Subject: Machine between our bag filler and the sewing head

We build packing lines for flour, feed and seed mills. Today a worker holds the mouth of each filled bag flat and walks it into the sewing head. We want a bag clamping transfer gantry with a sewing infeed. It takes the mouth under the filler, keeps it flat, carries the bag sideways and hands it to a driven infeed. We expect to sell 40 a year.

Bags weigh 5 to 25 kg. Their mouths are 400 to 500 mm wide and sit 600 to 850 mm above the floor; the height changes about once a shift. Our conveyor bears the bag, but the grip must be able to hold 25 kg alone. Now and then a 50 kg sack gets in by mistake, and 500 N on the grip must bend nothing. The grip has to open 180 mm, carry at least 650 mm and manage 8 bags a minute. Conveyor and sewing head run together at 12 to 20 m/min; you get an encoder signal.

The conveyor is 600 mm wide over its frame, leaves 100 mm free above the floor and has its legs 1,300 mm apart. With all moving parts, the machine must stay within 2,000 mm along the line, 1,100 mm deep and 1,800 mm high, and weigh at most 400 kg. There is 230 V single phase and air at 0.5 MPa. The halls are dusty, so electrics need IP54. The line has a fence with a two-channel stop circuit, which the machine must join.

A welding and machining shop will build it, with two fitters. There is no money for moulds, patterns or dies. We aim at 9,000 euros to build, bought parts included.

---

**Standing behind a conveyor that is in the way**

Three loads matter: a 25 kg bag (245 N) hanging in the grip, 500 N hung there by accident, and a few million closing cycles.

The obvious gantry is a portal over the conveyor. Two feet 210 mm deep on either side of a 600 mm conveyor already take 1,020 mm, and a cabinet 237 mm deep behind them breaks the 1,100 mm limit. So I put both columns behind the conveyor, 550 mm apart, and let an arm reach forward. The bag's line lies 530 mm in front of the columns' axis. The base runs out to 697 mm, so a caught sack cannot tip the machine forward.

The base passes under the conveyor, in the 100 mm that is free. Welded 80 x 45 channel, 1,155 mm wide, goes between the legs. It weighs about 58 kg (9.3 m at 6.3 kg/m). A 20 mm plate of that area would weigh 175 kg and take the machine past 400 kg.

The length decides how the infeed lies. Placed after the end of the grip's travel, it would make the machine about 2,090 mm long. I let the grip run above the infeed's deck instead, overlapping it by 271 mm. The belts then take the bag below the grip while it is still held.

**Height by hand**

Beam, carriage and infeed move up and down together, about 1,400 N. A geared motor with brake and encoder would be convenient, but for one change a shift I save its cost. A handwheel on a Tr28x5 screw needs 1.1 N m without friction and about 4 N m with it, or 53 N at the 75 mm handle. The 3.6 degree thread locks itself, and a star knob clamps the screw against shaking. A rising screw would stand up to 300 mm above the handwheel's hub, whose top is at 1,547 mm, and break the 1,800 mm limit. So the screw only turns and the nut travels.

The screw hangs from a thrust bearing in the top crossbar. Two size 25 rails on the columns' outer faces guide the beam through 300 mm. The columns are 100 mm square tube with 6 mm walls, thick enough to tap. Rail pads are milled after welding, levelling screws set the columns upright, and shims at the crossbars set the rails parallel.

**Following the conveyor**

An air cylinder would be the cheap way to move the carriage, but it can't follow an encoder from 12 to 20 m/min. I choose a 400 W servo with a 10:1 reducer. A toothed belt would need a pulley at each end of the beam, and the left end face carries the infeed. So a rack lies on the beam, its teeth facing the floor where dust falls out, and the motor rides along.

The drive gives 1.27 N m x 10 x 0.92 / 30 mm = 390 N at up to 940 mm/s. Returning the 42 kg carriage at 5 m/s² takes 210 N plus friction. Dragging a bag that lags on the conveyor takes about 245 x 0.3 = 74 N.

The beam is a 1,100 x 250 x 20 mm steel plate, with the seats for rails and rack milled in one set-up. Two size 20 rails lie 224 mm apart. The 500 N hangs 425 mm in front of their blocks and 421 mm beside the carriage's middle. That pulls about 0.5 kN on each upper block and presses the two right-hand ones down with 0.8 kN each, against a static capacity above 20 kN. Beyond each end a limit switch trips after 4 mm, and a shock absorber waits at 24 mm. It must take an estimated 22 J of motion and 1,150 N x 12 mm = 14 J of drive; it is rated 40 J.

**Holding a bag by its mouth**

Two bars on levers close on the mouth. Parallel slides would keep the bars upright, but they need guides right above the dusty mouth. Levers need only two shafts in sealed bearings, and a pair of module 2 gears with 45 teeth mirrors them, so one cylinder does the work.

At a friction of 0.5, with meshing ribs that add a fifth, 25 kg needs a pinch of 204 N, or 42 N m on each shaft. An 80 mm cylinder pulls 2,350 N on a 60 mm crank. Less 10% for friction that is 63 N m a shaft and 310 N of pinch, which holds about 370 N. A 63 mm cylinder would hold only some 220 N.

The bars are 25 x 30 x 3 mm tube, 576 mm long. The pinch stresses their roots to 310 N x 288 mm / 1,890 mm³ = 47 MPa. They bend by about 1.5 mm, and the levers twist as well, so 8 mm of sponge rubber behind each ribbed facing keeps the pressure on along the whole length. Each root is a butt weld on a spigot, welded through and ground flush, because a fillet there would not last.

**Leading it to the needle**

Two endless belts under a split deck take the mouth, pressed together by three pairs of sprung rollers. The springs of the last two pairs give 3.4 N/mm x 10 mm = 34 N each. At the handover only the first pair holds the mouth. The belt bends 6 degrees round each of that pair's rollers, and the belt's 100 N of tension takes 11 N off the spring. A 34 N spring would leave 23 N x 2 x 0.5 = 23 N of drive, and a bag that lags on the conveyor, with its 74 N of drag, would slip. So the first pair has springs of 1.5 mm wire instead of 1.2 mm, with a coil fewer. They give 10.5 N/mm x 10 mm = 105 N, which leaves 94 N x 2 x 0.5 = 94 N of drive.

One 90 W gear motor, built to IP54 because it stands outside the cabinet, turns both belts through four equal gears. Its 6 N m on pulleys of 51 mm radius gives 118 N of pull, against the 74 N of a bag that drags. Speed runs from 11 to 23 m/min.

The infeed hangs on the beam's end and is lifted by hand, so housing, shaft columns and pulleys are aluminium. With no patterns to pay for, the housing is milled from plate.

**What the shop makes and what it buys**

At 40 a year nearly everything the shop makes is sawn, laser- or plasma-cut, bent, turned or milled; the gears are hobbed. Frame and levers are mild steel, and gears, shafts, rack and crank are C45. Rails, bearings, screw, motors, reducer, cylinder, chain and switchgear are bought.

The cabinet hangs behind the columns. It has no vents: 60 W over 1.3 m² warms it by about 9 K. A loop of slack leads from it to the beam, and a cable chain takes two air tubes and the carriage's leads on from there. Both stop buttons lie in series with the line's fence circuit. The drive brakes first, and its power drops 0.2 s later.

**Putting it together**

The base is welded and coated, then come columns, crossbars, screw and lift rails. The beam is hung and gets its rails and rack. The gripper is built on the bench with its gears timed, and goes on the blocks as one unit. Reducer, servo and cable chain follow, then the infeed on its bracket, whose dowel holes are reamed through both pieces. The cabinet and the hoses come last. In service, the belts are tensioned by a jack screw each, and they slip off downwards once they are slack and the guards are removed.

**Check against the brief**

- Room: met. It stands 1,475 mm wide, and 1,816 mm with the bars at the far end, or 1,852 mm after an overrun, of 2,000 mm; 987 of 1,100 mm deep, 1,599 of 1,800 mm high.
- Conveyor: met. The base is 80 mm high under 100 mm and 1,155 mm wide between legs 1,300 mm apart, and the column feet stand 125 mm clear of the conveyor's frame.
- Mass: met on an estimate of 320 kg, of 400.
- Mouth height: met, 570 to 870 mm at the bars' centre, for 600 to 850.
- Mouth width: met, the facings are 568 mm long, for mouths up to 500.
- Opening: met, 200 mm at the bars' upper edges, for 180.
- Carry: met, 720 mm, for 650.
- Supply: met. Servo drive, speed controller and 24 V supply run on 230 V single phase, and the cylinder's pull is reckoned at 0.5 MPa.
- Belt speed: met, 11 to 23 m/min, for 12 to 20. It is set by hand at the speed controller to match the conveyor; only the carriage follows the encoder. Whether that will do when the line changes speed has to be tested; if not, the belts must follow it too.
- Eight a minute: to be tested. At 12 m/min I count 3.6 s to carry, 0.95 s to return and 0.7 s for the jaws, 5.3 s in all.
- Holding 25 kg: missed during a stop, when the grip lets go, and otherwise to be tested. On a 400 mm mouth part of the pinch misses the bag, and I expect about 310 N. Slippery film may hold less.
- 500 N by accident: to be tested with a dead load. The bars' roots reach about 75 MPa with the pinch, in steel that yields at 235.
- IP54: to be tested for the cabinet, and missed for the speed controller, which stands outside it on the infeed. Before release the controller must go into an IP54 box outside the fence, so that nobody sets it beside running belts. The box's place and its leads to cabinet and motor have to be worked out, as all 14 ways of the cabinet's gland plate are taken. Servo, sensors, valves and the infeed's stop button have no IP class yet, and must be ordered to IP54.
- Stop circuit: to be tested.
- Cost: not costed; parts and hours have to be priced against the 9,000 euros before release. Hand height setting, one cylinder for both jaws and the lack of moulds, patterns and dies serve it.

Weak spots: the belts' entry is open, so the machine may only run inside the fence. At the handover only the first pair of rollers holds the mouth, with 94 N of drive against the 74 N of a bag that drags; whether rollers pressed with 105 N still give way to the mouth has to be tested. A stop vents the air and the grip lets go, which is safe only because the conveyor bears the bag. Before release the grip must be made to stay shut through a stop, so that a bag hanging in it alone can't fall, with a way to free a trapped hand. That takes a jaw valve that keeps its position without current, air locked in on the cylinder's rod side, and a release within reach of whoever is caught; all three have to be worked out. The bars' root welds work at 47 MPa, against a fatigue limit that I put near 52. That is too close to show that they last: a welded bar must first survive a few million closings on a rig, or get a thicker wall. They also belong on the inspection list. The model doesn't have the two changes due before release yet: it still has the speed controller on the infeed without its box and a grip that lets go at a stop.

design.py (build123d, millimetres) builds the pieces and their assembly, and ends with product, the parts list, where each made piece names the folder of its shop programs. Its other words: bodies: what moves as one, the first standing still; joins: how the copies of a body hold; joints: a tree, each at 0 in the pose drawn; stops: copies that meet at the end of a range; loops: pins that close a linkage; couples: gears, screws, belts and cables; springs: their two ends; cables: drawn only; order: each copy with the way it comes from, and how far; show: about six seconds of the product at work; carries: the load of its use; yearly: how many are made in a year; spec: the ratings, loads, sizes and flows of such a product; drives: what moves each axis; tools: tool points with their payload; tolerances: datums, sizes and fits that matter, by piece. Part 1 of 5:

FILE: design.py
"""Bag clamping gantry: two bars grip a filled bag's mouth and carry it into the belt infeed of a sewing head."""
import math
from typing import NamedTuple

from build123d import *


RIGHT, LEFT, BACK, FRONT, UP, DOWN = (1, 0, 0), (-1, 0, 0), (0, 1, 0), (0, -1, 0), (0, 0, 1), (0, 0, -1)
SIDES = (-1, 1)

# Metric screws and DIN 6885 keys
PITCH = {3: 0.5, 4: 0.7, 5: 0.8, 6: 1, 8: 1.25, 10: 1.5, 12: 1.75}
CLEARANCE = {3: 3.4, 4: 4.5, 5: 5.5, 6: 6.6, 8: 9, 10: 11, 12: 14}
COUNTERBORE = {3: 6.5, 4: 8, 5: 9.5, 6: 11}
CAP_HEAD = {3: 5.5, 4: 7, 5: 8.5, 6: 10, 8: 13}
HEX_KEY = {3: 2.5, 4: 3, 5: 4, 6: 5, 8: 6}
SMALL_KEY = {4: 2.5, 5: 3, 6: 4, 8: 5}
FLATS = {5: 8, 6: 10, 8: 13, 10: 16, 12: 18, 14: 17, 16: 24}
HEX_HEAD = {6: 4, 8: 5.3, 10: 6.4, 12: 7.5}
KEY_WIDTH, KEY_IN_SHAFT, KEY_IN_HUB = {14: 5, 15: 5, 20: 6}, {14: 3, 15: 3, 20: 3.5}, {14: 2.3, 15: 2.3, 20: 2.8}
LEAD_IN = 0.5  # chamfer at the mouth of each H7 bore
CLINCH_HOLE = 5.4  # for M4 self-clinching nuts
SEAT, SKIM = 2, 1  # depth of the milled seats of rails and rack, and the stock on other milled faces

# Base; the sides' outward flanges take the site's floor clamps
BASE_H, FLANGE, WEB = 80, 45, 5
BASE_X, BASE_FRONT, MEMBER_LENGTH = 162.5, -697.5, 1065
BAYS = (100, 125, 230, 125, 115)
BASE_DEPTH = sum(BAYS) + 6 * FLANGE
MEMBER_Y = [BASE_FRONT + k * FLANGE + sum(BAYS[:k]) for k in range(6)]
TIE_SPREAD = 322.5
WEB_SLOT, WEB_SLOT_X = (190, 20), 407.5

# Columns and crossbars
COLUMN, COLUMN_R, COLUMN_X, COLUMN_TOP = 100, 10, 275, 1506
COLUMN_WALL = 6  # thick enough to be tapped for the rails
FOOT, FOOT_BOLTS, FOOT_JACKS = (200, 210, 12), (160, 170), (80, 170)
COLUMN_Z = BASE_H + FOOT[2]
COLUMN_LENGTH = COLUMN_TOP - COLUMN_Z
GUSSET, GUSSET_T = [(0, 0), (50, 0), (50, 175), (18, 290), (0, 290)], 10
CAP_T, CAP_DROP, CAP_SCREWS, CAP_SCREW_Z = 2, 56, (68, 36), 1478
CROSSBAR_H, CROSSBAR_WALL, CROSSBAR_R = 50, 5, 6
END_PLATE, END_PLATE_BOLTS = (100, 120, 10), (60, 88)
SHIM_T = 1  # nominal: the shims are picked to set the lift rails parallel within 0.03
CROSSBAR_LENGTH = 2 * COLUMN_X - COLUMN - 2 * (END_PLATE[2] + SHIM_T)
LOWER_BAR_Z, TOP_BAR_Z = 775, 1450
TOP_FACE = TOP_BAR_Z + CROSSBAR_H / 2

# Height setting
LIFT_TRAVEL, LEAD, SCREW_D = 150, 5, 28
RAIL_PITCH = 60
LIFT_RAIL_W, LIFT_RAIL_LENGTH, LIFT_RAIL_Z = 23, 800, 1080
RAIL_PAD = (LIFT_RAIL_LENGTH, 35, 8)
LIFT_RAIL_HOLES = [RAIL_PITCH * k for k in range(-6, 7)]
LIFT_BLOCK_H, LIFT_BLOCK_BOLTS, LIFT_BLOCK_SPREAD = 40, (35, 35), 83  # HGH25CA
LIFT_X = COLUMN_X + COLUMN / 2 + RAIL_PAD[2] - SEAT + LIFT_BLOCK_H
LIFT_ANGLE, LIFT_ANGLE_BOLT, LIFT_ANGLE_ROWS = (100 - SKIM, 60 - SKIM, 10 - SKIM), 38, (-100, 0, 100)
NUT_ANGLE, NUT_ANGLE_LENGTH, NUT_ANGLE_Z = (110, 80, 12), 120, 1034
NUT_ANGLE_BOLTS = [(x, drop) for x in (-47, 47) for drop in (36, 66)]
NUT_BODY, NUT_CIRCLE, NUT_LENGTH, NUT_FLANGE = 42, 57, 50, 12
NUT_Z = NUT_ANGLE_Z - NUT_ANGLE[2] - NUT_FLANGE
COLLAR_H, RIVET_NUT_HEAD = 16, 2
SEAT_D, SEAT_BORE, BUSH_D, JOURNAL, CLAMP_STUD = 45, 20.5, 28, 20, 50
SCREW_THREAD = (LOWER_BAR_Z + CROSSBAR_H / 2 + 6 - TOP_FACE, -CROSSBAR_H - 0.5)
TOP_BEARING_BOLTS, SPACER_H = (64, 64), 13  # UCF203
WHEEL_D, WHEEL_Z, WHEEL_HUB, WHEEL_DISH, HANDLE_R = 168, 1523, 24, 28, 75
WHEEL_BORE, WHEEL_KEY = 14, 14

# Beam and transfer axis
BEAM_LEFT, BEAM_RIGHT, BEAM_H, BEAM_T = -510, 590, 250, 20
BEAM_Z, BEAM_FACE = 975, -92
BEAM_BACK, BEAM_TOP, RAIL_FACE = BEAM_FACE + BEAM_T, BEAM_Z + BEAM_H / 2, BEAM_FACE + SEAT
BEAM_SLOT_X, BEAM_SLOT_Z = 436, 918
BEAM_SLOTS = [(0, 224, 24), (25, 206, 7), (-25, 206, 7)]  # rise, length, width
TRAVEL = (-15, 705)  # at the left end the bars' roots, which hold the bag's leading edge, stand 115 past the first pair of rollers
RAIL_W, RAIL_SPREAD, RAIL_LENGTH, RAIL_X = 20, 112, 1094, 41
RAIL_HOLES = [534 - RAIL_PITCH * k for k in range(18)]
RAIL_SCREWS = sorted({*RAIL_HOLES[::2], RAIL_HOLES[3], RAIL_HOLES[-1]})
BLOCK_H, BLOCK_BOLTS, BLOCK_SPREAD = 30, (40, 53), 78  # HGW20CC
MODULE, BACKLASH = 2, 0.15
RACK, RACK_TEETH, RACK_END, RACK_Z = 20, 155, 496, 1002  # RACK_Z is the pitch line
RACK_LENGTH = RACK_TEETH * MODULE * math.pi  # the mesh is set in the play of the rack's screws
RACK_SCREWS, RACK_SCREW_RISE = [-61 - 300 * k for k in range(4)], 10
PINION_TEETH, PINION_FACE, PINION_LENGTH, PINION_BORE, PINION_KEY, PINION_KEY_AT = 30, 18, 34, 20, 28, -22
PINION_R = MODULE * PINION_TEETH / 2
SERVO_X, SERVO_Z, REDUCER_RATIO, REDUCER_LENGTH = -400, RACK_Z - PINION_R, 10, 86
REDUCER_PILOT, REDUCER_CIRCLE, SERVO_CIRCLE = 80, 100, 70
HUB_CLAMP = (12, 73.5)  # the reducer's clamp screw: off the axis, and along it
PINION_GUARD, PINION_GUARD_T, PINION_GUARD_SCREWS = (44, 58, 26), 1.5, [(47, -18), (47, 18)]  # left of and under the axis, right of it, high
STOP, STOP_X, STOP_Z, STOP_SCREWS = (20, 40, 22), (-489, 515), 1020, (-10, 10)
# Past each end of the travel a limit switch trips after 4, and the drive stops within 19 more. Only then, after 24, does a shock absorber meet its
# post. It can take the full 22 J of motion and 14 J of drive, with 3 kN.
BUFFER_D, BUFFER_LENGTH, BUFFER_STROKE, BUFFER_Z, RUN_OUT = 16, 68, 12, 1034, 24
BUFFER_HOLDER, BUFFER_HOLDER_SCREWS = (130, 25, 25), (-14, 0, 14)
BUFFER_NUT_H, BUFFER_NUT_FLATS = 6, 19  # the absorber's own slim lock nut, whose corners pass rack and beam at any angle
HOME_X, HOME_Z, HOME_BRACKET, HOME_BRACKET_X, HOME_T = -460, 1150, 64, -446, 3
LIMIT_PAST, LIMIT_SETTING, LIMIT_PLATE, LIMIT_SCREWS = 4, 16, (36, 92, 4), (0, 76)
LIMIT_LEAD_OUT, LIMIT_SADDLE_X = 15, (-170, 170)  # the right switch's lead, behind the beam
SENSOR_THREAD, SENSOR_LENGTH, SENSOR_GAP = 58, 64, 2
CLEAT_X, CLEAT_Z, CLEAT_SCREWS = -470, 1050, (62, 0)

# Cable chain
CHAIN_PITCH, CHAIN_H, CHAIN_W, CHAIN_PIVOTS, CHAIN_BEND = 45, 42, 40, 20, 45
CHAIN_R = CHAIN_PITCH / 2 / math.sin(math.radians(CHAIN_BEND / 2))
CHAIN_X, CHAIN_Y, CHAIN_LYING = -167, -73, 7  # first pivot, and links on the tray
CHAIN_END, CHAIN_END_SCREWS, CHAIN_SCREW_OFFSET = 64, (33, 53), 8
TRAY_LEFT, TRAY_W, TRAY_T, TRAY_SCREWS = -240, 39, 4, (60, 310, 560)
CHAIN_Z = BEAM_TOP + TRAY_T + CHAIN_H / 2
SHELF_Z = CHAIN_Z + 2 * CHAIN_R - CHAIN_H / 2
SHELF, POST_X, POST_Z, POST_SCREWS = (50, 90, 4), -259, 1023, (1039, 1116)
POST = (50, 15, round(SHELF_Z - SHELF[2] - POST_Z, 1))

# Carriage and gripper
CARRIAGE, CARRIAGE_X = (238, 310, 12), -333
CARRIAGE_BACK = RAIL_FACE - BLOCK_H
CARRIAGE_FACE = CARRIAGE_BACK - CARRIAGE[2]
LIMIT_X = [CARRIAGE_X + end + s * (CARRIAGE[0] / 2 + LIMIT_PAST) for s, end in zip(SIDES, TRAVEL)]
ARM_X, ARM_W, ARM_T, COVER_T = -276, 120, 10, 2
ARM_INSIDE = ARM_W - 2 * ARM_T
NIP_Y, PIVOT_Z, PIVOT = -530, 925, 45
ARM_ROOT, ARM_TOP, ARM_NOSE = CARRIAGE_FACE - NIP_Y, 83, -98  # from the middle between the pivots
NOSE_BEVEL, NOSE_END = (-62, 58), -25
ARM_OUTLINE = [(ARM_ROOT, ARM_TOP, 0), (NOSE_BEVEL[0], ARM_TOP, 4), (ARM_NOSE, NOSE_BEVEL[1], 4), (ARM_NOSE, -28, 8), (-68, -59, 10), (84, -59, 10),
               (116, -13, 15), (292, -13, 20), (338, -38, 20), (366, -92, 10), (ARM_ROOT, -103, 0)]
ARM_WINDOWS = [(0, 40, 34), (-62, 63, 14), (50, 67, 14), (96, 27, 18), (0, 69, 10), (-84, 44, 8), (164, 55, 8), (164, 23, 8), (275, 55, 8), (275, 23, 8),
               (382, 34, 6), (382, -8, 6), (382, -50, 6)]
ARM_SLOTS = [(114, 60, 28, 10, 90), (220, 54, 56, 10, -14), (217, 23, 56, 10, -14), (332, 52, 30, 18, 90), (336, -6, 30, 18, 90)]
ARM_ROOT_SCREWS = (-65, 5, 68)
COVER_SCREWS, NOSE_SCREW, NOSE_WINDOW = (-30, 25, 165), -10, (36, -3, 16, 30)
ROOT_TIE, ROOT_TIE_BOLTS, ROOT_TIE_SCREWS = (45, 16), (-36, 0, 36), (-18, 18)
NOSE_TIE, NOSE_TIE_DROP = (16, 22), 43
JAW_BEARING_BOLTS = 90  # UCFL204
JAW_SHAFT, JAW_SHAFT_LENGTH, JAW_KEY = 20, 184, 40
JAW_SWING, JAW_OPEN = 30, 2.5
JAW_TEETH, JAW_GEAR_FACE, JAW_GEAR_LENGTH, JAW_HUB, LEVER_CIRCLE = 45, 16, 25.5, 68, 52
LEVER_T, LEVER_HUB, LEVER_NECK, LEVER_BLADE, LEVER_FOOT = 15, 38, 76, 25, 158  # thin in the arm, thick below it against twisting
LEVER_X = ARM_X + ARM_INSIDE / 2 - 2 - LEVER_T / 2
BAR, BAR_LENGTH, BAR_DROP = (25, 30, 3), 576, 205
FACING_T, FACING_PITCH, FACING_MESH = 5.4, 8, 1.5  # the ribs of one jaw enter the gaps of the other, and corrugate the bag's mouth
FACING_LENGTH = BAR_LENGTH - FACING_PITCH
CUSHION_T = 8  # the pinch squeezes it 3.6 at the root and 1 at the tip, so the bars press all along though they spring
BAR_INSET = PIVOT - FACING_T + FACING_MESH / 2 - CUSHION_T - BAR[0] / 2
BAR_POST, BAR_POST_SCREWS = (25 - SKIM, 25, 60), (-3, 33)
SPIGOT_LENGTH, SPIGOT_PLAY, SPIGOT_R = 5, 0.25, 1.5
SPIGOT = [side - 2 * (BAR[2] + SPIGOT_PLAY) for side in BAR[:2]]
LEVER_FOOT_T = LEVER_BLADE - 2 * SKIM
BAR_X = LEVER_X + LEVER_FOOT_T / 2 + BAR_POST[0]
LEVER_OUTLINE = [(-18, 0, 0), (-15, -143, 10), (-32, -157, 3), (-32, -220, 3), (9, -220, 6), (36, -155, 30), (30, 0, 0)]
CRANK, CRANK_SHUT, CRANK_T, CRANK_ROOT, CRANK_EYE, CRANK_TAIL = 60, 80, 15, 22, 15, (46, 18)
CRANK_X = LEVER_X - LEVER_T / 2 - JAW_GEAR_LENGTH - CRANK_T / 2
LUG_REACH, LUG_Z, LUG_T, LUG_EYE, LUG_SCREWS = 30, 941, 50, 16, (30, 20)
CYLINDER_BORE, CYLINDER_W, CYLINDER_ENDS, CLEVIS_W = 80, 95.5, (36, 130), 90  # ISO 21287
STROKE, CYLINDER_SHUT, CYLINDER_PORTS, PISTON = 40, 310, (45, 121), (53, 73)
PORT_THREAD = (9.73, 0.907)  # G1/8

# Infeed; "out" is measured from the nip
DECK_Z, DECK_T, DECK_SKIRT, DECK_LEFT, DECK_RIGHT, DECK_OUT = 665, 4, 38, -735, 56, 117
DECK_GAP, DECK_FLARE = 3, (-90, 42)
SHAFT_X, SHAFT_OUT, INFEED_SHAFT, INFEED_SHAFT_LENGTH = -674, 55, 15, 190
PULLEY_D, PULLEY_H, PULLEY_Z, BELT = 80, 24, 630, (18, 4)
DRIVE_PULLEY_D = 2 * (SHAFT_OUT - BELT[1])  # the belts stay shut as far as the exit
ROLLER_D, ROLLER_X, ROLLER_FOLLOW, ROLLER_GIVE = 36, (-530, -345, -100), 1, 4
ROLLER_OUT = ROLLER_D / 2 + BELT[1]  # the springs give 34 N, and the two at the entry 105 N
SLIDE, SLIDE_OUT, SPRING_BLOCK, SPRING_BLOCK_SCREWS = (20, 30, 12), 27, (36, 12, 12), (-12, 12)
SPRING_D, SPRING_WIRE, SPRING_COILS, SPRING_FREE, SPRING_FITTED = 10, 1.2, 9, 40, 30
ENTRY_WIRE, ENTRY_COILS = 1.5, 8  # the first pair of rollers holds the mouth alone at the handover
GUIDE_NUT_H = 3
SPRING_OUT = SLIDE_OUT + SLIDE[1] / 2 + GUIDE_NUT_H
SPRING_BLOCK_OUT = SPRING_OUT + SPRING_FITTED + SPRING_BLOCK[1] / 2
TAKE_UP, TAKE_UP_ENDS, TAKE_UP_BOLTS, TAKE_UP_TRAVEL = (30, 6), (-210, 16), (-188, -120), (-12, 6)
TAKE_UP_LUG, JACK_BLOCK, JACK_X, JACK_RISE = (10, 20, 14), (36, 12, 20), -232, 7  # the screw sets 100 N a strand, which passes 130 N of pull
GUARD_Z, GUARD_T, GUARD_GAP, GUARD_OUT, GUARD_RIM, EXIT_POST_X = 623, 3, 5, 115, 36, -598
GUARD_POST = (*SPRING_BLOCK[:2], DECK_Z - DECK_T - GUARD_Z - GUARD_T)
GUIDE, GUIDE_X, GUIDE_OUT, GUIDE_SCREWS = (100, 12, 14), -27, 45, (-35, 35)
PHOTOCELL_X, PHOTOCELL_OUT, PHOTOCELL_SCREWS = -55, 31, (-12.7, 12.7)
DECK_SADDLE_X, DECK_LEAD_OUT = -260, 22
HOUSING, HOUSING_X, HOUSING_Z, HOUSING_FLOOR = (210, 210, 44), -627, 798, 8
GEAR_ROOM, GEAR_ROOM_X, GEAR_ROOM_R = (176, 198), -9, 30
HOUSING_BOLTS, HOUSING_DOWELS, HOUSING_BOLT_Z = (-42, 20, 92), (-22, 46), 22
GREASE_PLUG = (-86, 14)
LID_T, LID_RIGHT, LID_SCREWS = 8, -423, (190, 192)
LID_Z = HOUSING_Z + HOUSING[2]
LID_DOWELS, RISER_DOWELS, MOTOR_PILOT = [(92, -65), (92, 65)], (70, 0), 40
STOP_BOX, STOP_BOX_AT, STOP_BOX_SCREW = (64, 64, 42), (-55, 58), 24  # on the lid, beside the motor
MUSHROOM = [(15, 0), (15, 10), (9, 10), (9, 18), (20, 18), (20, 29, 7), (0, 29)]
SHAFT_COLUMN_H, COLUMN_PILOT, COLUMN_FOOT_CIRCLE, COLUMN_HEAD_CIRCLE = HOUSING_Z - DECK_Z, 45, 45, 62
INFEED_TEETH, INFEED_FACE, INFEED_GEAR_Z, MOTOR_OUT = 40, 16, 813, 40
MOTOR_X = SHAFT_X + math.sqrt((MODULE * INFEED_TEETH) ** 2 - (SHAFT_OUT - MOTOR_OUT) ** 2)
RISER, MOTOR_CIRCLE, GEARHEAD_H = (90, 90, 25), 104, 68
MOTOR_Z = LID_Z + LID_T + RISER[2]
CONTROLLER, CONTROLLER_X, CONTROLLER_FRONT, CONTROLLER_SCREWS = (60, 130, 102), -453, -658, (88, 118)
BRACKET_T, BRACKET_BOLTS, BRACKET_DOWELS = 20, (-105, -35, 18, 105), (-80, 88)
BRACKET_BEAM_SEAT, BRACKET_HOUSING_SEAT = 3, 5  # milled
BRACKET_RIGHT = BEAM_LEFT + BRACKET_BEAM_SEAT
BRACKET_LEADS, SADDLE_SCREW = [(-100, 1054), (-330, 840)], 17  # y and z of the leads' run on the far face
BRACKET_OUTLINE = [(-66, 1100, 3), (-108, 1100, 10), (-380, 841, 30), (-635, 841, 3), (-635, 797, 3), (-485, 797, 10), (-430, 742, 10), (-270, 742, 20),
                   (-66, 850, 3)]
HANGER, HANGER_X, HANGER_OUT, HANGER_FOOT, HANGER_FOOT_SCREWS = (25, 10), -397, 70, (60, 32, 6), (-21, 21)
FRONT_HANGER_Z, REAR_HANGER_Z, TIE_ROD_Z, TIE_SLEEVE = 852, 814, 790, 52
HANGER_BLOCK, HANGER_BLOCK_OUT, HANGER_BLOCK_SCREWS = (85, 50, 25), 80, (-13, 13)
ECCENTRIC, ECCENTRIC_PIVOT, ECCENTRIC_EYE, ECCENTRIC_SLOPE = (40, 20), 12, 14, 40  # its two holes from the centre, and the slope of their line
STANDOFF_LENGTH = HANGER_X - HANGER[1] / 2 - BRACKET_RIGHT

# Cabinet
CABINET, CABINET_Z, CABINET_T, CABINET_LIP = (650, 233, 600), 1103, 2, 22
CABINET_BOLTS = (970, 1310)
CABINET_COVER_SCREWS = [(s * 311, z) for s in SIDES for z in (-260, 0, 260)]
CABINET_END_SCREWS, CABINET_END_SCREW_DROP = (-105, 105), 14
GASKET_T, GASKET_GAP = 3, 2  # the cabinet is shut to IP54: 60 W of losses on 1.3 m2 of wall warm it by 9 K
RESET_AT, LINE_SOCKET_AT, SAFETY_SOCKET_AT = (195, 110), (99, 45), (150, 68)  # on the left wall
SCREEN_AT, STOP_BUTTON_AT, SWITCH_AT, GLANDS_AT, INLET_AT = (125, 215), (140, 110), (60, 105), (55, -70), (70, -240)  # on the left wall
REGULATOR_AT, DUMP_VALVE_AT, VALVE_AT = (178, -200), (115, -70), (185, -30)  # on the left wall
SCREEN_SCREWS, SWITCH_SCREWS, GLAND_SCREWS, VALVE_SCREWS, REGULATOR_SCREWS, INLET_SCREWS = (130, 104), (48, 48), (0, 212), (0, 56), (56, 0), (36, 0)
GLAND_OPENING, GLAND_PITCH, VALVE_OUTLETS = (16, 192), 13.5, (-9, 9)
PANEL, PANEL_STUDS, PANEL_RISE = (510, 540, 2), (480, 500), 12
EARTH_AT = {"panel": (200, -235), "shell": (120, -270), "cover": (-250, -200), "column": (-280, 868), "beam": (-460, 1000), "carriage": (-345, 1112),
            "motor": (105, 26)}
DIN_LENGTH, DIN_AT, DRIVE_AT, DRIVE_SCREWS = 400, [(-45, 150), (20, -170)], (185, 90), (0, 176)
BOARD, BOARD_AT, BOARD_SCREWS = (96, 72, 1.6), (-60, -10), (86, 62)
BOARD_PLUGS, BOARD_OUTPUTS = {"supply": (-22, 29, 12), "inputs": (14, 29, 12)}, [(24 * k, -29, 12) for k in (-1, 0, 1)]
DRIVE_SOCKETS = (-55, -20, 20, 55)  # motor, encoder, signals, mains

# Diameters of cables and air tubes
CABLE = {"motor": 7, "encoder": 6, "sensors": 5, "home": 4, "limit": 4, "infeed": 6, "photocell": 4, "valve": 4, "dump": 4, "beam earth": 3,
         "right limit": 4, "stop": 5, "motor earth": 3, "carriage earth": 3, "shut": 8, "open": 8}
CHAIN_WAYS = {"shut": (-8, -6), "open": (-8, 5), "motor": (1, -6), "encoder": (1, 5), "sensors": (8.5, 0),
              "carriage earth": (8.5, -7)}  # across and up in the lower run
LOOP_Z = 870


# ---------------------------------------------------------------- Places, holes and sketches

def at(x=0, y=0, z=0, up=UP, along=None):
    """The place whose z axis is up and whose x axis is along."""
    return Plane((x, y, z), x_dir=along or (BACK if up[0] else RIGHT), z_dir=up).location


def grid(size, x=0, y=0, z=0):
    return sorted({(x + i * size[0] / 2, y + j * size[1] / 2, z) for i in SIDES for j in SIDES})


def circle_of_four(d, x=0, y=0, z=0):
    return grid((d / math.sqrt(2),) * 2, x, y, z)


class Bore(NamedTuple):
    """A round hole from its mouth along way. A tapped one has its thread's size as tap and its core as d."""
    mouth: tuple
    way: tuple
    d: float
    depth: float
    blind: bool = False
    tap: float = 0
    pitch: float = 0
    thread: float = 0
    counterbore: tuple = (0, 0)
    countersink: float = 0
    fit: bool = False


def plain(d, depth, points, way=DOWN, fit=False):
    return [Bore(p, way, d, depth, fit=fit) for p in points]


def dowelled(d, depth, points, way=DOWN):
    return [Bore(p, way, d, depth, blind=True, fit=True) for p in points]


def clear(m, depth, points, way=DOWN, recess=0, sunk=False):
    return [Bore(p, way, CLEARANCE[m], depth, counterbore=(COUNTERBORE[m] if recess else 0, recess), countersink=round(2.24 * m + 0.1, 1) * sunk)
            for p in points]


def tapped(m, depth, points, way=DOWN, blind=False, pitch=0):
    pitch = pitch or PITCH[m]
    return [Bore(p, way, round(m - pitch + 0.01, 1), depth + 2.5 * pitch * blind, blind, m, pitch, depth) for p in points]


def seats(place, bores, above=0):
    """Where the screws of these holes bear, on top of what they clamp."""
    return [place * at(*b.mouth, up=tuple(-v for v in b.way)) * Pos(0, 0, above - b.counterbore[1]) for b in bores]


def threads(bores):
    return [{"male": False, "d": b.tap, "pitch": b.pitch, "from": b.mouth, "to": tuple(Vector(b.mouth) + Vector(b.way) * b.thread)} for b in bores if b.tap]


def spun(profile):
    """The solid that a list of (radius, z) sweeps round the z axis."""
    return Solid.revolve(Face(Wire.make_polygon([(r, 0, z) for r, z in profile])), 360, Axis.Z)


def drill(bores):
    """Cuts holes in the part that is being built."""
    cutters = []
    for b in bores:
        r = b.d / 2
        if b.tap:
            wall = [(b.tap / 2, 0), (b.tap / 2, b.thread)] + [(r, b.thread), (r, b.depth)] * b.blind
        elif b.countersink:
            wall = [(b.countersink / 2, 0), (r, b.countersink / 2 - r), (r, b.depth)]
        elif b.counterbore[1]:
            wall = [(b.counterbore[0] / 2, 0), (b.counterbore[0] / 2, b.counterbore[1]), (r, b.counterbore[1]), (r, b.depth)]
        elif b.fit:
            wall = [(r + LEAD_IN, 0), (r, LEAD_IN), (r, b.depth)]
        else:
            wall = [(r, 0), (r, b.depth)]
        cutters.append(at(*b.mouth, up=b.way) * spun([(0, 0), *wall, (0, b.depth + 0.3 * b.d * b.blind)]))
    add(cutters, mode=Mode.SUBTRACT)


def outline(corners):
    """A sketch through (x, y) or (x, y, corner radius)."""
    points = [c[:2] for c in corners]
    clockwise = sum(a[0] * b[1] - b[0] * a[1] for a, b in zip(points, points[1:] + points[:1])) < 0
    with BuildSketch() as shape:
        Polygon(*(points[::-1] if clockwise else points), align=None)
        for x, y, r in (c for c in corners if len(c) > 2 and c[2]):
            fillet(shape.vertices().sort_by_distance((x, y, 0))[0], r)
    return shape.sketch


def folded(points, t):
    """The section of a sheet whose outer face runs through the points and turns left; the inner radius is its thickness."""
    ways = [(Vector(b) - Vector(a)).normalized() for a, b in zip(points, points[1:])]
    normals = [Vector(-w.Y, w.X) for w in ways]
    inner = [Vector(p) + (a + b) * (t / (1 + a.dot(b))) for p, a, b in zip(points, normals[:1] + normals, normals + normals[-1:])]
    bent = [0] + [1] * (len(points) - 2) + [0]
    return outline([(*p, 2 * t * k) for p, k in zip(points, bent)] + [(p.X, p.Y, t * k) for p, k in zip(inner, bent)][::-1])


def toothed(teeth):
    """An involute wheel with a tooth on its x axis."""
    r = MODULE * teeth / 2
    base, tip, root = r * math.cos(math.radians(20)), r + MODULE, r - 1.25 * MODULE
    involute = lambda q: math.degrees(math.sqrt((q / base) ** 2 - 1) - math.acos(base / q))
    half = lambda q: 90 / teeth - math.degrees(BACKLASH / 2 / r) + involute(r) - involute(max(q, base))
    tooth = [Edge.make_three_point_arc(*[polar(q, s * half(q)) for q in (root, r, tip)]) for s in SIDES]
    tooth += [Edge.make_three_point_arc(*[polar(tip, s * half(tip)) for s in (-1, 0, 1)]),
              Edge.make_line(polar(root, half(root)), polar(root, 360 / teeth - half(root)))]
    return Face(Wire([edge.rotate(Axis.Z, 360 * k / teeth) for k in range(teeth) for edge in tooth]))


def wrapped(circles):
    """What a band encloses that runs anticlockwise round circles (x, y, radius)."""
    following = circles[1:] + circles[:1]
    normals = [math.degrees(math.atan2(b[1] - a[1], b[0] - a[0]) - math.acos((a[2] - b[2]) / math.dist(a[:2], b[:2]))) for a, b in zip(circles, following)]
    on = lambda c, angle: Vector(c[:2]) + Vector(polar(c[2], angle))
    with BuildSketch() as shape:
        with BuildLine():
            for a, b, leave, arrive in zip(circles, following, normals, normals[-1:] + normals):
                ThreePointArc(on(a, arrive), on(a, arrive + (leave - arrive) % 360 / 2), on(a, leave))
                Line(on(a, leave), on(b, leave))
        make_face()
    return shape.sketch


def turn(profile):
    revolve(Plane.XZ * outline(profile), Axis.Z)


def block(size, x=0, y=0, z=0, r=0, mode=Mode.ADD):
    """A block that stands on z, with upright edges of radius r."""
    with BuildSketch() as plan:
        RectangleRounded(*size[:2], r) if r else Rectangle(*size[:2])
    extrude(Pos(x, y, z) * plan.sketch, size[2], mode=mode)


def rebate(a, b):
    """Cuts the box between two opposite corners."""
    with Locations((Vector(a) + Vector(b)) / 2):
        Box(*(abs(v - u) for u, v in zip(a, b)), mode=Mode.SUBTRACT)


def rim(start, end, height, t):
    """Bends a flange up from the edge of a sheet that lies on z = 0, to the left of the way from start to end."""
    along = Vector(end) - Vector(start)
    section = folded([(-2 * t, 0), (2 * t, 0), (2 * t, height)], t)
    extrude(at(*end, up=tuple(-along), along=(along.Y, -along.X, 0)) * section, along.length)


def boss(d, length, x=0, y=0, z=0, up=UP, mode=Mode.ADD):
    with Locations(at(x, y, z, up)):
        Cylinder(d / 2, length, align=(Align.CENTER, Align.CENTER, Align.MIN), mode=mode)


def hexagon(flats, height, z=0, mode=Mode.ADD):
    with BuildSketch() as plan:
        RegularPolygon(flats / 2, 6, major_radius=False)
    extrude(Pos(0, 0, z) * plan.sketch, height, mode=mode)


def slot(length, width, depth, place):
    """Cuts a round-ended slot along the place's x axis, down from its plane."""
    with BuildSketch() as plan:
        SlotOverall(length, width)
    extrude(place * plan.sketch, -depth, mode=Mode.SUBTRACT)


def key_seat(d, length, z):
    slot(length, KEY_WIDTH[d], KEY_IN_SHAFT[d], at(d / 2, 0, z, RIGHT, UP))


def keyway(d, length):
    reach = d / 2 + KEY_IN_HUB[d]
    block((reach, KEY_WIDTH[d], length), x=reach / 2, mode=Mode.SUBTRACT)


def key_place(d, z):
    return at(d / 2 - KEY_IN_SHAFT[d], 0, z, RIGHT, UP)


def ring(bore, d, length, edge=0):
    """The profile of a sleeve, with its outer edges chamfered."""
    outer = [(d / 2 - edge, 0), (d / 2, edge), (d / 2, length - edge), (d / 2 - edge, length)] if edge else [(d / 2, 0), (d / 2, length)]
    return [(bore / 2, 0), *outer, (bore / 2, length)]


# ---------------------------------------------------------------- Base, columns and crossbars

def channel(length):
    w, h = BASE_H / 2, FLANGE
    section = outline([(-w, 0), (w, 0), (w, h), (w - WEB, h), (w - WEB, WEB), (WEB - w, WEB), (WEB - w, h), (-w, h)])
    extrude(Plane.YZ * section, length / 2, both=True)


def make_channel(length):
    with BuildPart() as piece:
        channel(length)
    return piece.part


def make_base_side():
    return make_channel(BASE_DEPTH)


def make_short_tie():
    return make_channel(BAYS[0])


def make_base_tie():
    return make_channel(BAYS[1])


def make_long_tie():
    return make_channel(BAYS[2])


def make_base_member():
    with BuildPart() as piece:
        channel(MEMBER_LENGTH)
        for s in SIDES:
            slot(*WEB_SLOT, WEB, at(s * WEB_SLOT_X, 0, WEB))
    return piece.part


FOOT_MEMBER_HOLES = (clear(12, WEB, [(s * COLUMN_X + t * FOOT_BOLTS[0] / 2 - BASE_X, -BASE_H / 2, FLANGE / 2) for s in SIDES for t in SIDES], BACK)
                     + plain(9, WEB, [(x, -BASE_H / 2, FLANGE / 2) for x in (-195, 360)], BACK))


def make_foot_member():
    with BuildPart() as piece:
        add(make_base_member())
        drill(FOOT_MEMBER_HOLES)
    return piece.part


FOOT_HOLES = clear(12, FOOT[2], grid(FOOT_BOLTS, z=FOOT[2]))
FOOT_JACK_TAPS = tapped(8, FOOT[2], grid(FOOT_JACKS, z=FOOT[2]))  # their screws set the column upright


def make_foot_plate():
    with BuildPart() as piece:
        block(FOOT, r=4)
        drill(FOOT_HOLES + FOOT_JACK_TAPS)
        boss(20, FOOT[2], mode=Mode.SUBTRACT)  # drains the column
    return piece.part


def make_gusset():
    with BuildPart() as piece:
        extrude(outline(GUSSET), GUSSET_T / 2, both=True)
    return piece.part


COLUMN_EARTH_TAP = tapped(5, COLUMN_WALL, [(EARTH_AT["column"][0] + COLUMN_X, COLUMN / 2, EARTH_AT["column"][1] - COLUMN_Z)], FRONT)


def column_holes(side):
    half = COLUMN / 2
    rail = tapped(6, COLUMN_WALL, [(side * half, 0, LIFT_RAIL_Z + z - COLUMN_Z) for z in LIFT_RAIL_HOLES[::2]], (-side, 0, 0))
    bars = tapped(6, COLUMN_WALL, [(-side * half, y, z - COLUMN_Z) for level in (LOWER_BAR_Z, TOP_BAR_Z) for y, z, _ in grid(END_PLATE_BOLTS, 0, level)],
                  (side, 0, 0))
    cap = tapped(6, COLUMN_WALL, [(x, -half, z - COLUMN_Z) for x, z, _ in grid(CAP_SCREWS, 0, CAP_SCREW_Z)], BACK)
    cabinet = tapped(6, COLUMN_WALL, [(0, half, z - COLUMN_Z) for z in CABINET_BOLTS], FRONT)
    spare = plain(8, COLUMN_WALL, [(0, -half, z - COLUMN_Z) for z in CABINET_BOLTS + (sum(CABINET_BOLTS) / 2,) * (side < 0)], BACK)
    return rail + bars + cap + cabinet + spare + COLUMN_EARTH_TAP * (side < 0)


def make_column(side):
    with BuildPart() as piece:
        with BuildSketch():
            RectangleRounded(COLUMN, COLUMN, COLUMN_R)
            RectangleRounded(COLUMN - 2 * COLUMN_WALL, COLUMN - 2 * COLUMN_WALL, COLUMN_R - COLUMN_WALL, mode=Mode.SUBTRACT)
        extrude(amount=COLUMN_LENGTH)
        drill(column_holes(side))
    return piece.part


def make_left_column():
    return make_column(-1)


def make_right_column():
    return make_column(1)


RAIL_PAD_HOLES = clear(6, RAIL_PAD[2] - SEAT, [(x, 0, RAIL_PAD[2] - SEAT) for x in LIFT_RAIL_HOLES[::2]])


def make_rail_pad():
    """Stitch-welded to a column, and then milled to a seat with a datum edge."""
    length, width, t = RAIL_PAD
    with BuildPart() as piece:
        block(RAIL_PAD)
        rebate((-length, -width, t - SEAT), (length, LIFT_RAIL_W / 2, t))
        drill(RAIL_PAD_HOLES)
    return piece.part


CAP_HOLES = clear(6, CAP_T, [(x, -COLUMN / 2 - CAP_T, z - COLUMN_TOP) for x, z, _ in grid(CAP_SCREWS, 0, CAP_SCREW_Z)], BACK)


def make_column_cap():
    front = -COLUMN / 2 - CAP_T
    with BuildPart() as piece:
        extrude(Plane.YZ * folded([(COLUMN / 2, 2 * CAP_T), (front, 2 * CAP_T), (front, -CAP_DROP)], CAP_T), COLUMN / 2, both=True)
        drill(CAP_HOLES)
    return piece.part


RIVET_NUT_HOLES = plain(13, CROSSBAR_WALL, grid(TOP_BEARING_BOLTS, z=CROSSBAR_H / 2))
CLAMP_HOLE = plain(11, CROSSBAR_WALL, [(0, COLUMN / 2, 0)], FRONT)
TOP_BAR_HOLES = RIVET_NUT_HOLES + CLAMP_HOLE + plain(SEAT_D, CROSSBAR_H, [(0, 0, CROSSBAR_H / 2)], fit=True)
LOWER_BAR_HOLES = plain(BUSH_D, CROSSBAR_H, [(0, 0, CROSSBAR_H / 2)], fit=True)


def make_crossbar(holes):
    with BuildPart() as piece:
        with BuildSketch(Plane.YZ):
            RectangleRounded(COLUMN, CROSSBAR_H, CROSSBAR_R)
            RectangleRounded(COLUMN - 2 * CROSSBAR_WALL, CROSSBAR_H - 2 * CROSSBAR_WALL, CROSSBAR_R - CROSSBAR_WALL, mode=Mode.SUBTRACT)
        extrude(amount=CROSSBAR_LENGTH / 2, both=True)
        drill(holes)
    return piece.part


def make_top_crossbar():
    return make_crossbar(TOP_BAR_HOLES)


def make_lower_crossbar():
    return make_crossbar(LOWER_BAR_HOLES)


END_PLATE_HOLES = plain(8, END_PLATE[2], grid(END_PLATE_BOLTS, z=END_PLATE[2]))


def make_crossbar_plate():
    with BuildPart() as piece:
        block(END_PLATE, r=3)
        drill(END_PLATE_HOLES)
    return piece.part


def make_crossbar_shim():
    with BuildPart() as piece:
        block((*END_PLATE[:2], SHIM_T), r=3)
        drill(END_PLATE_HOLES)
    return piece.part


# ---------------------------------------------------------------- Height setting

# Carries the 51104 thrust bearing and the clamp knob inside the top crossbar
CLAMP_TAP = tapped(8, 14, [(0, SEAT_D / 2 + 0.1, CROSSBAR_H / 2)], FRONT)
THRUST_SEAT = [(SEAT_BORE / 2, 0), (SEAT_D / 2 - 1, 0), (SEAT_D / 2 + 0.04, 2), (SEAT_D / 2 + 0.04, CROSSBAR_H), (27, CROSSBAR_H), (27, CROSSBAR_H + 2.5),
               (18.1, CROSSBAR_H + 2.5), (17.6, CROSSBAR_H + 2), (17.6, CROSSBAR_H - 10), (SEAT_BORE / 2, CROSSBAR_H - 10)]
# Steadies the screw's lower end
FOOT_BUSH = [(10, 0), (BUSH_D / 2 - 1, 0), (BUSH_D / 2 + 0.03, 2), (BUSH_D / 2 + 0.03, CROSSBAR_H), (17, CROSSBAR_H), (17, CROSSBAR_H + 3),
             (10.5, CROSSBAR_H + 3), (10, CROSSBAR_H + 2.5)]
BEARING_SPACER = ring(11, 19, SPACER_H - RIVET_NUT_HEAD, 0.5)


def make_turned(profile, holes=()):
    with BuildPart() as piece:
        turn(profile)
        if holes:
            drill(holes)
    return piece.part


def make_thrust_seat():
    return make_turned(THRUST_SEAT, CLAMP_TAP)


def make_clamp_knob():
    """Its brass tip is at the origin."""
    with BuildPart() as piece:  # behind the top crossbar
        turn([(0, 0), (3, 0), (3, 1), (4, 2), (4, CLAMP_STUD), (9, CLAMP_STUD), (11, CLAMP_STUD + 16), (25, CLAMP_STUD + 18, 3), (25, CLAMP_STUD + 32, 4),
              (0, CLAMP_STUD + 32)])
        for k in range(6):
            boss(16, 20, *polar(28, 60 * k + 30), CLAMP_STUD + 14, mode=Mode.SUBTRACT)
    return piece.part


def make_foot_bush():
    return make_turned(FOOT_BUSH)


def make_bearing_spacer():
    return make_turned(BEARING_SPACER)


def make_angle(size, length, holes):
    w, h, t = size
    with BuildPart() as piece:
        extrude(Plane.YZ * outline([(0, 0), (w, 0), (w, t), (t, t), (t, h), (0, h)]), length / 2, both=True)
        drill(holes)
    return piece.part


LIFT_ANGLE_BLOCK_HOLES = clear(6, LIFT_ANGLE[2], [p for s in SIDES for p in grid(LIFT_BLOCK_BOLTS, s * LIFT_BLOCK_SPREAD, -BEAM_BACK, LIFT_ANGLE[2])])
LIFT_ANGLE_BEAM_HOLES = plain(10, LIFT_ANGLE[2], [(x, LIFT_ANGLE[2], LIFT_ANGLE_BOLT) for x in LIFT_ANGLE_ROWS], FRONT)
LIFT_ANGLE_LEAD_HOLES = plain(8, LIFT_ANGLE[2], [(s * (BEAM_Z - BEAM_SLOT_Z), LIMIT_LEAD_OUT, LIFT_ANGLE[2]) for s in SIDES])
LIFT_ANGLE_HOLES = LIFT_ANGLE_BLOCK_HOLES + LIFT_ANGLE_BEAM_HOLES + LIFT_ANGLE_LEAD_HOLES


def make_lift_angle():
    return make_angle(LIFT_ANGLE, BEAM_H - 4, LIFT_ANGLE_HOLES)


NUT_BRACKET_BEAM_HOLES = plain(10, NUT_ANGLE[2], [(x, NUT_ANGLE[2], drop) for x, drop in NUT_ANGLE_BOLTS], FRONT)
NUT_BRACKET_NUT_HOLES = clear(6, NUT_ANGLE[2], circle_of_four(NUT_CIRCLE, 0, -BEAM_BACK, NUT_ANGLE[2]))
NUT_BRACKET_HOLES = NUT_BRACKET_BEAM_HOLES + NUT_BRACKET_NUT_HOLES + plain(NUT_BODY + 1, NUT_ANGLE[2], [(0, -BEAM_BACK, NUT_ANGLE[2])])


def make_nut_bracket():
    return make_angle(NUT_ANGLE, NUT_ANGLE_LENGTH, NUT_BRACKET_HOLES)


def make_lift_screw():
    """Rolled Tr28x5 with machined ends; z = 0 is the top crossbar's upper face."""
    (foot, head), wheel = SCREW_THREAD, WHEEL_Z - TOP_FACE
    steps = [(JOURNAL - 0.1, foot - 40, foot), (SCREW_D, foot, head), (JOURNAL, head, SPACER_H), (16.98, SPACER_H, wheel),
             (WHEEL_BORE - 0.02, wheel, wheel + WHEEL_HUB - 1), (10, wheel + WHEEL_HUB - 1, wheel + WHEEL_HUB + 13)]
    with BuildPart() as piece:
        for d, z0, z1 in steps:
            boss(d, z1 - z0, z=z0)
        key_seat(WHEEL_BORE, WHEEL_KEY, wheel + WHEEL_HUB / 2)
    return piece.part


LIFT_NUT_TAPS = tapped(6, NUT_FLANGE, circle_of_four(NUT_CIRCLE, z=NUT_FLANGE))


def make_lift_nut():
    bore = SCREW_D / 2 + 0.1
    return make_turned([(bore, 0), (36, 0), (36, NUT_FLANGE), (NUT_BODY / 2, NUT_FLANGE), (NUT_BODY / 2, NUT_LENGTH), (bore, NUT_LENGTH)], LIFT_NUT_TAPS)


COLLAR_TAP = tapped(6, 9, [(22.5, 0, COLLAR_H / 2)], LEFT)


def make_stop_collar():
    """A round nut: its thread takes the thrust, and a set screw keeps it from turning."""
    return make_turned(ring(SCREW_D, 45, COLLAR_H, 1), COLLAR_TAP)


def bearing_dome():
    """The boss and seat of a size 204 flange housing."""
    turn([(0, 0), (30, 0), (30, 17), (28.5, 23), (26, 25.5), (0, 25.5)])
    boss(29.7, 26, mode=Mode.SUBTRACT)
    boss(42, 8, mode=Mode.SUBTRACT)
    boss(42, 4, z=22, mode=Mode.SUBTRACT)


def make_top_bearing_housing():
    with BuildPart() as piece:
        block((86, 86, 12), r=11)
        bearing_dome()
        drill(plain(12, 12, grid(TOP_BEARING_BOLTS, z=12)))
        boss(6, 10, -28, 0, 18, LEFT)
    return piece.part


INSERT_TAP = tapped(6, 7, [(14.8, 0, 29)], LEFT)


def make_bearing_insert(bore):
    with BuildPart() as piece:
        turn([(r, z + 2.3) for r, z in ring(bore, 29.6, 31, 0.5)])
        drill(INSERT_TAP)
    return piece.part


HANDLE_TAP = tapped(6, 11, [(HANDLE_R, 0, WHEEL_DISH + 9)], blind=True)


def make_handwheel():
    with BuildPart() as piece:
        turn([(0, 0), (14, 0), (18, 12), (18, WHEEL_HUB), (0, WHEEL_HUB)])
        with Locations((0, 0, WHEEL_DISH)):
            Torus(HANDLE_R, WHEEL_D / 2 - HANDLE_R)
        for angle in (0, 120, 240):
            with BuildSketch(Rot(0, 0, angle) * at(12, 0, 13, RIGHT)):
                Ellipse(11, 5)
            extrude(amount=64, dir=(*polar(4.2, angle), 1))
        boss(14, 8, HANDLE_R, 0, WHEEL_DISH + 1)
        drill(plain(WHEEL_BORE, WHEEL_HUB, [(0, 0, WHEEL_HUB)]) + HANDLE_TAP)
        keyway(WHEEL_BORE, WHEEL_HUB)
    return piece.part


def make_wheel_handle():
    return make_turned([(0, -9), (3, -9), (3, 0), (5.5, 0), (4.5, 8, 10), (7, 30, 30), (5.5, 39, 3), (0, 39)])


def make_rail(width, height, length, holes, bore, recess):
    """A profile rail along x, with a waist for the balls."""
    half = [(width / 2, 0), (width / 2, 0.3 * height), (width / 2 - 3, 0.45 * height), (width / 2 - 3, 0.6 * height), (width / 2, 0.75 * height),
            (width / 2, height - 1), (width / 2 - 1, height)]
    with BuildPart() as piece:
        extrude(Plane.YZ * outline(half + [(-y, z) for y, z in half[::-1]]), length / 2, both=True)
        drill([Bore((x, 0, height), DOWN, bore, height, counterbore=recess) for x in holes])
    return piece.part


def rail_way(width, height, length):
    """Cuts a block's way for its rail."""
    w = width / 2 + 0.05
    half = [(w, 0), (w, 0.3 * height), (w - 3, 0.45 * height), (w - 3, 0.6 * height), (w, 0.75 * height), (w, height + 0.05)]
    extrude(Plane.YZ * outline(half + [(-y, z) for y, z in half[::-1]]), length / 2, both=True, mode=Mode.SUBTRACT)


LIFT_BLOCK_TAPS = tapped(6, 8, grid(LIFT_BLOCK_BOLTS, z=LIFT_BLOCK_H), blind=True)
BLOCK_TAPS = tapped(6, 10, grid(BLOCK_BOLTS, z=BLOCK_H))


def make_lift_block():
    with BuildPart() as piece:
        block((58, 48, 34.5), z=5.5)
        block((84, 46, 33), z=5.5, r=1.5)
        rail_way(LIFT_RAIL_W, 22, 84)
        drill(LIFT_BLOCK_TAPS)
    return piece.part


def make_transfer_block():
    with BuildPart() as piece:
        block((77.5, 42, 24.4), z=4.6, r=1.5)
        block((50.5, 63, 10), z=20)
        boss(6, 8, 38, 0, 24, RIGHT)
        rail_way(RAIL_W, 17.5, 78)
        drill(BLOCK_TAPS)
    return piece.part


# ---------------------------------------------------------------- Beam and transfer drive

RACK_HOLES = clear(5, RACK, [(x, RACK_SCREW_RISE, RACK) for x in RACK_SCREWS], recess=8)
BEAM_RAIL_TAPS = tapped(5, 10, [(RAIL_X + x, s * RAIL_SPREAD, BEAM_T - SEAT) for s in SIDES for x in RAIL_SCREWS], blind=True)
BEAM_STOP_HOLES = clear(8, BEAM_T, [(x, STOP_Z + z - BEAM_Z, 0) for x in STOP_X for z in STOP_SCREWS], UP)
BEAM_END_TAPS = tapped(8, 16, [(BEAM_LEFT, y, BEAM_T / 2) for y in BRACKET_BOLTS], RIGHT, blind=True)
BEAM_DOWEL_HOLES = dowelled(8, 14, [(BEAM_LEFT, y, BEAM_T / 2) for y in BRACKET_DOWELS], RIGHT)
BEAM_LIMIT_TAPS = tapped(5, 10, [p for x in LIMIT_X for p in grid(LIMIT_SCREWS, x, BEAM_SLOT_Z - BEAM_Z)], UP, blind=True)
BEAM_SADDLE_TAPS = tapped(4, 10, [(x, BEAM_SLOT_Z - SADDLE_SCREW - BEAM_Z, 0) for x in LIMIT_SADDLE_X], UP, blind=True)
BEAM_CHAIN_TAPS = tapped(4, 10, [(CHAIN_X - x, BEAM_H / 2, BEAM_BACK - CHAIN_Y + CHAIN_SCREW_OFFSET) for x in CHAIN_END_SCREWS], FRONT, blind=True)
BEAM_TRAY_TAPS = tapped(4, 10, [(x, BEAM_H / 2, BEAM_T / 2) for x in TRAY_SCREWS], FRONT, blind=True)
BEAM_HOME_TAPS = tapped(4, 10, [(HOME_BRACKET_X + s * 22, BEAM_H / 2, 7) for s in SIDES], FRONT, blind=True)
BEAM_CLEAT_TAPS = tapped(4, 10, grid(CLEAT_SCREWS, CLEAT_X, CLEAT_Z - BEAM_Z), UP, blind=True)
BEAM_EARTH_TAP = tapped(5, 10, [(EARTH_AT["beam"][0], EARTH_AT["beam"][1] - BEAM_Z, 0)], UP, blind=True)
BEAM_HOLES = (BEAM_RAIL_TAPS + BEAM_STOP_HOLES + BEAM_END_TAPS + BEAM_CHAIN_TAPS + BEAM_TRAY_TAPS + BEAM_HOME_TAPS + BEAM_CLEAT_TAPS + BEAM_EARTH_TAP
              + tapped(5, 10, [(RACK_END + x, RACK_Z + RACK_SCREW_RISE - BEAM_Z, BEAM_T - SEAT) for x in RACK_SCREWS], blind=True)
              + BEAM_DOWEL_HOLES + BEAM_LIMIT_TAPS + BEAM_SADDLE_TAPS
              + tapped(8, 13, [(s * (LIFT_X + LIFT_ANGLE_BOLT), y, 0) for s in SIDES for y in LIFT_ANGLE_ROWS], UP, blind=True)
              + tapped(8, 12, [(x, NUT_ANGLE_Z - drop - BEAM_Z, 0) for x, drop in NUT_ANGLE_BOLTS], UP, blind=True))
RAIL_EDGES = (RAIL_W / 2 + 0.5 - RAIL_SPREAD, RAIL_SPREAD - RAIL_W / 2)  # the upper rail lies against its edge, and the lower is set parallel to it
BEAM_GROOVES = [(RACK_END - RACK_LENGTH / 2, RACK_Z + RACK / 2 - MODULE - BEAM_Z, round(RACK_LENGTH) + RACK, RACK + 1, SEAT),
                (LIMIT_X[0], BEAM_SLOT_Z - BEAM_Z, LIMIT_SETTING + 18, 18, BEAM_T),
                *[(BEAM_SLOT_X, BEAM_SLOT_Z + rise - BEAM_Z, length, width, BEAM_T) for rise, length, width in BEAM_SLOTS]]  # x, y, length, width, depth

def make_beam():
    with BuildPart() as piece:
        block((BEAM_RIGHT - BEAM_LEFT, BEAM_H, BEAM_T), x=(BEAM_LEFT + BEAM_RIGHT) / 2)
        for s, edge in zip(SIDES, RAIL_EDGES):
            rebate((BEAM_LEFT, edge, BEAM_T - SEAT), (BEAM_RIGHT, s * BEAM_H, BEAM_T))
        for x, y, length, width, depth in BEAM_GROOVES:
            slot(length, width, depth, at(x, y, BEAM_T))
        drill(BEAM_HOLES)
    return piece.part


def make_rack():
    """The origin is on the pitch line at the right end; the teeth point to -y."""
    pitch, flank = MODULE * math.pi, math.tan(math.radians(20))
    gap = [(s * (pitch / 4 - y * flank), y) for s, y in ((1, -MODULE), (1, 1.25 * MODULE), (-1, 1.25 * MODULE), (-1, -MODULE))]
    teeth = [(x - (k + 0.5) * pitch, y) for k in range(RACK_TEETH) for x, y in gap]  # they face the floor
    with BuildPart() as piece:
        extrude(outline([(0, RACK - MODULE), (0, -MODULE), *teeth, (-RACK_LENGTH, -MODULE), (-RACK_LENGTH, RACK - MODULE)]), RACK)
        drill(RACK_HOLES)
    return piece.part


def gear_blank(teeth, bore, face, hub=0, length=0):
    tip, r = MODULE * (teeth / 2 + 1), bore / 2
    top = [(hub / 2, face), (hub / 2, length - 0.5), (hub / 2 - 0.5, length)] if hub else []
    return [(r, 0.5), (r + 0.5, 0), (tip, 0), (tip, face), *top, (r + 0.5, length or face), (r, (length or face) - 0.5)]


def make_gear(teeth, blank, holes=(), keyed=True):
    length, bore = max(z for _, z in blank), 2 * blank[0][0]
    with BuildPart() as piece:
        turn([(r + 1 if r > MODULE * teeth / 2 else r, z) for r, z in blank])
        extrude(toothed(teeth), length, dir=UP, mode=Mode.INTERSECT)
        if keyed:
            keyway(bore, length)
        if holes:
            drill(holes)
    return piece.part


PINION_BLANK = gear_blank(PINION_TEETH, PINION_BORE, PINION_FACE, 42, PINION_LENGTH)
PINION_TAP = tapped(6, 9, [(21, 0, 26)], LEFT)


def make_pinion():
    return make_gear(PINION_TEETH, PINION_BLANK, PINION_TAP)


PINION_GUARD_HOLES = clear(4, PINION_GUARD_T, [(-x, z, PINION_GUARD_T) for x, z in PINION_GUARD_SCREWS])


def make_pinion_guard():
    """A tray on the carriage's back that the rack closes from above; x points to the left."""
    (near, far, height), t = PINION_GUARD, PINION_GUARD_T
    left, right, low, top = near - 2 * t, 2 * t - far, 2 * t - near, PINION_R - MODULE - 3
    with BuildPart() as piece:
        block((left - right, -2 * low, t), (left + right) / 2)
        for start, end in (((right, top), (right, low + 2)), ((right + 2, low), (left - 2, low)), ((left, low + 2), (left, top))):
            rim(start, end, height, t)
        drill(plain(2 * (PINION_R + MODULE) + 4, t, [(0, 0, t)]) + PINION_GUARD_HOLES)
    return piece.part


def make_bar(size, holes):
    """A sawn length of flat or square bar, centred and standing on z = 0."""
    with BuildPart() as piece:
        block(size)
        drill(holes)
    return piece.part


STOP_HOLES = tapped(8, 13, [(0, y, 0) for y in STOP_SCREWS], UP, blind=True)
BUFFER_TAPS = [b for s in SIDES for b in tapped(BUFFER_D, 38, [(s * BUFFER_HOLDER[0] / 2, 0, 14)], (-s, 0, 0), blind=True, pitch=1.5)]
BUFFER_HOLDER_HOLES = clear(6, BUFFER_HOLDER[2], [(x, 0, BUFFER_HOLDER[2]) for x in BUFFER_HOLDER_SCREWS], recess=10)
LIMIT_PLATE_TAP = tapped(12, LIMIT_PLATE[2], [(0, 0, LIMIT_PLATE[2])], pitch=1)


def make_buffer_post():
    return make_bar(STOP, STOP_HOLES)


def make_buffer_holder():
    return make_bar(BUFFER_HOLDER, BUFFER_TAPS + BUFFER_HOLDER_HOLES)


def make_buffer():
    """A shock absorber's threaded body; z = 0 is its front face, the hard stop."""
    return make_turned([(0, -BUFFER_LENGTH), (BUFFER_D / 2, -BUFFER_LENGTH), (BUFFER_D / 2, 0), (2.55, 0), (2.55, -30), (0, -30)])


def make_buffer_plunger():
    return make_turned([(0, BUFFER_STROKE - 30), (2.5, BUFFER_STROKE - 30), (2.5, BUFFER_STROKE), (0, BUFFER_STROKE)])


def make_limit_plate():
    with BuildPart() as piece:
        block(LIMIT_PLATE, r=3)
        for p in grid(LIMIT_SCREWS, z=LIMIT_PLATE[2]):
            slot(LIMIT_SETTING + 5, CLEARANCE[5], LIMIT_PLATE[2], at(*p))
        drill(LIMIT_PLATE_TAP)
    return piece.part
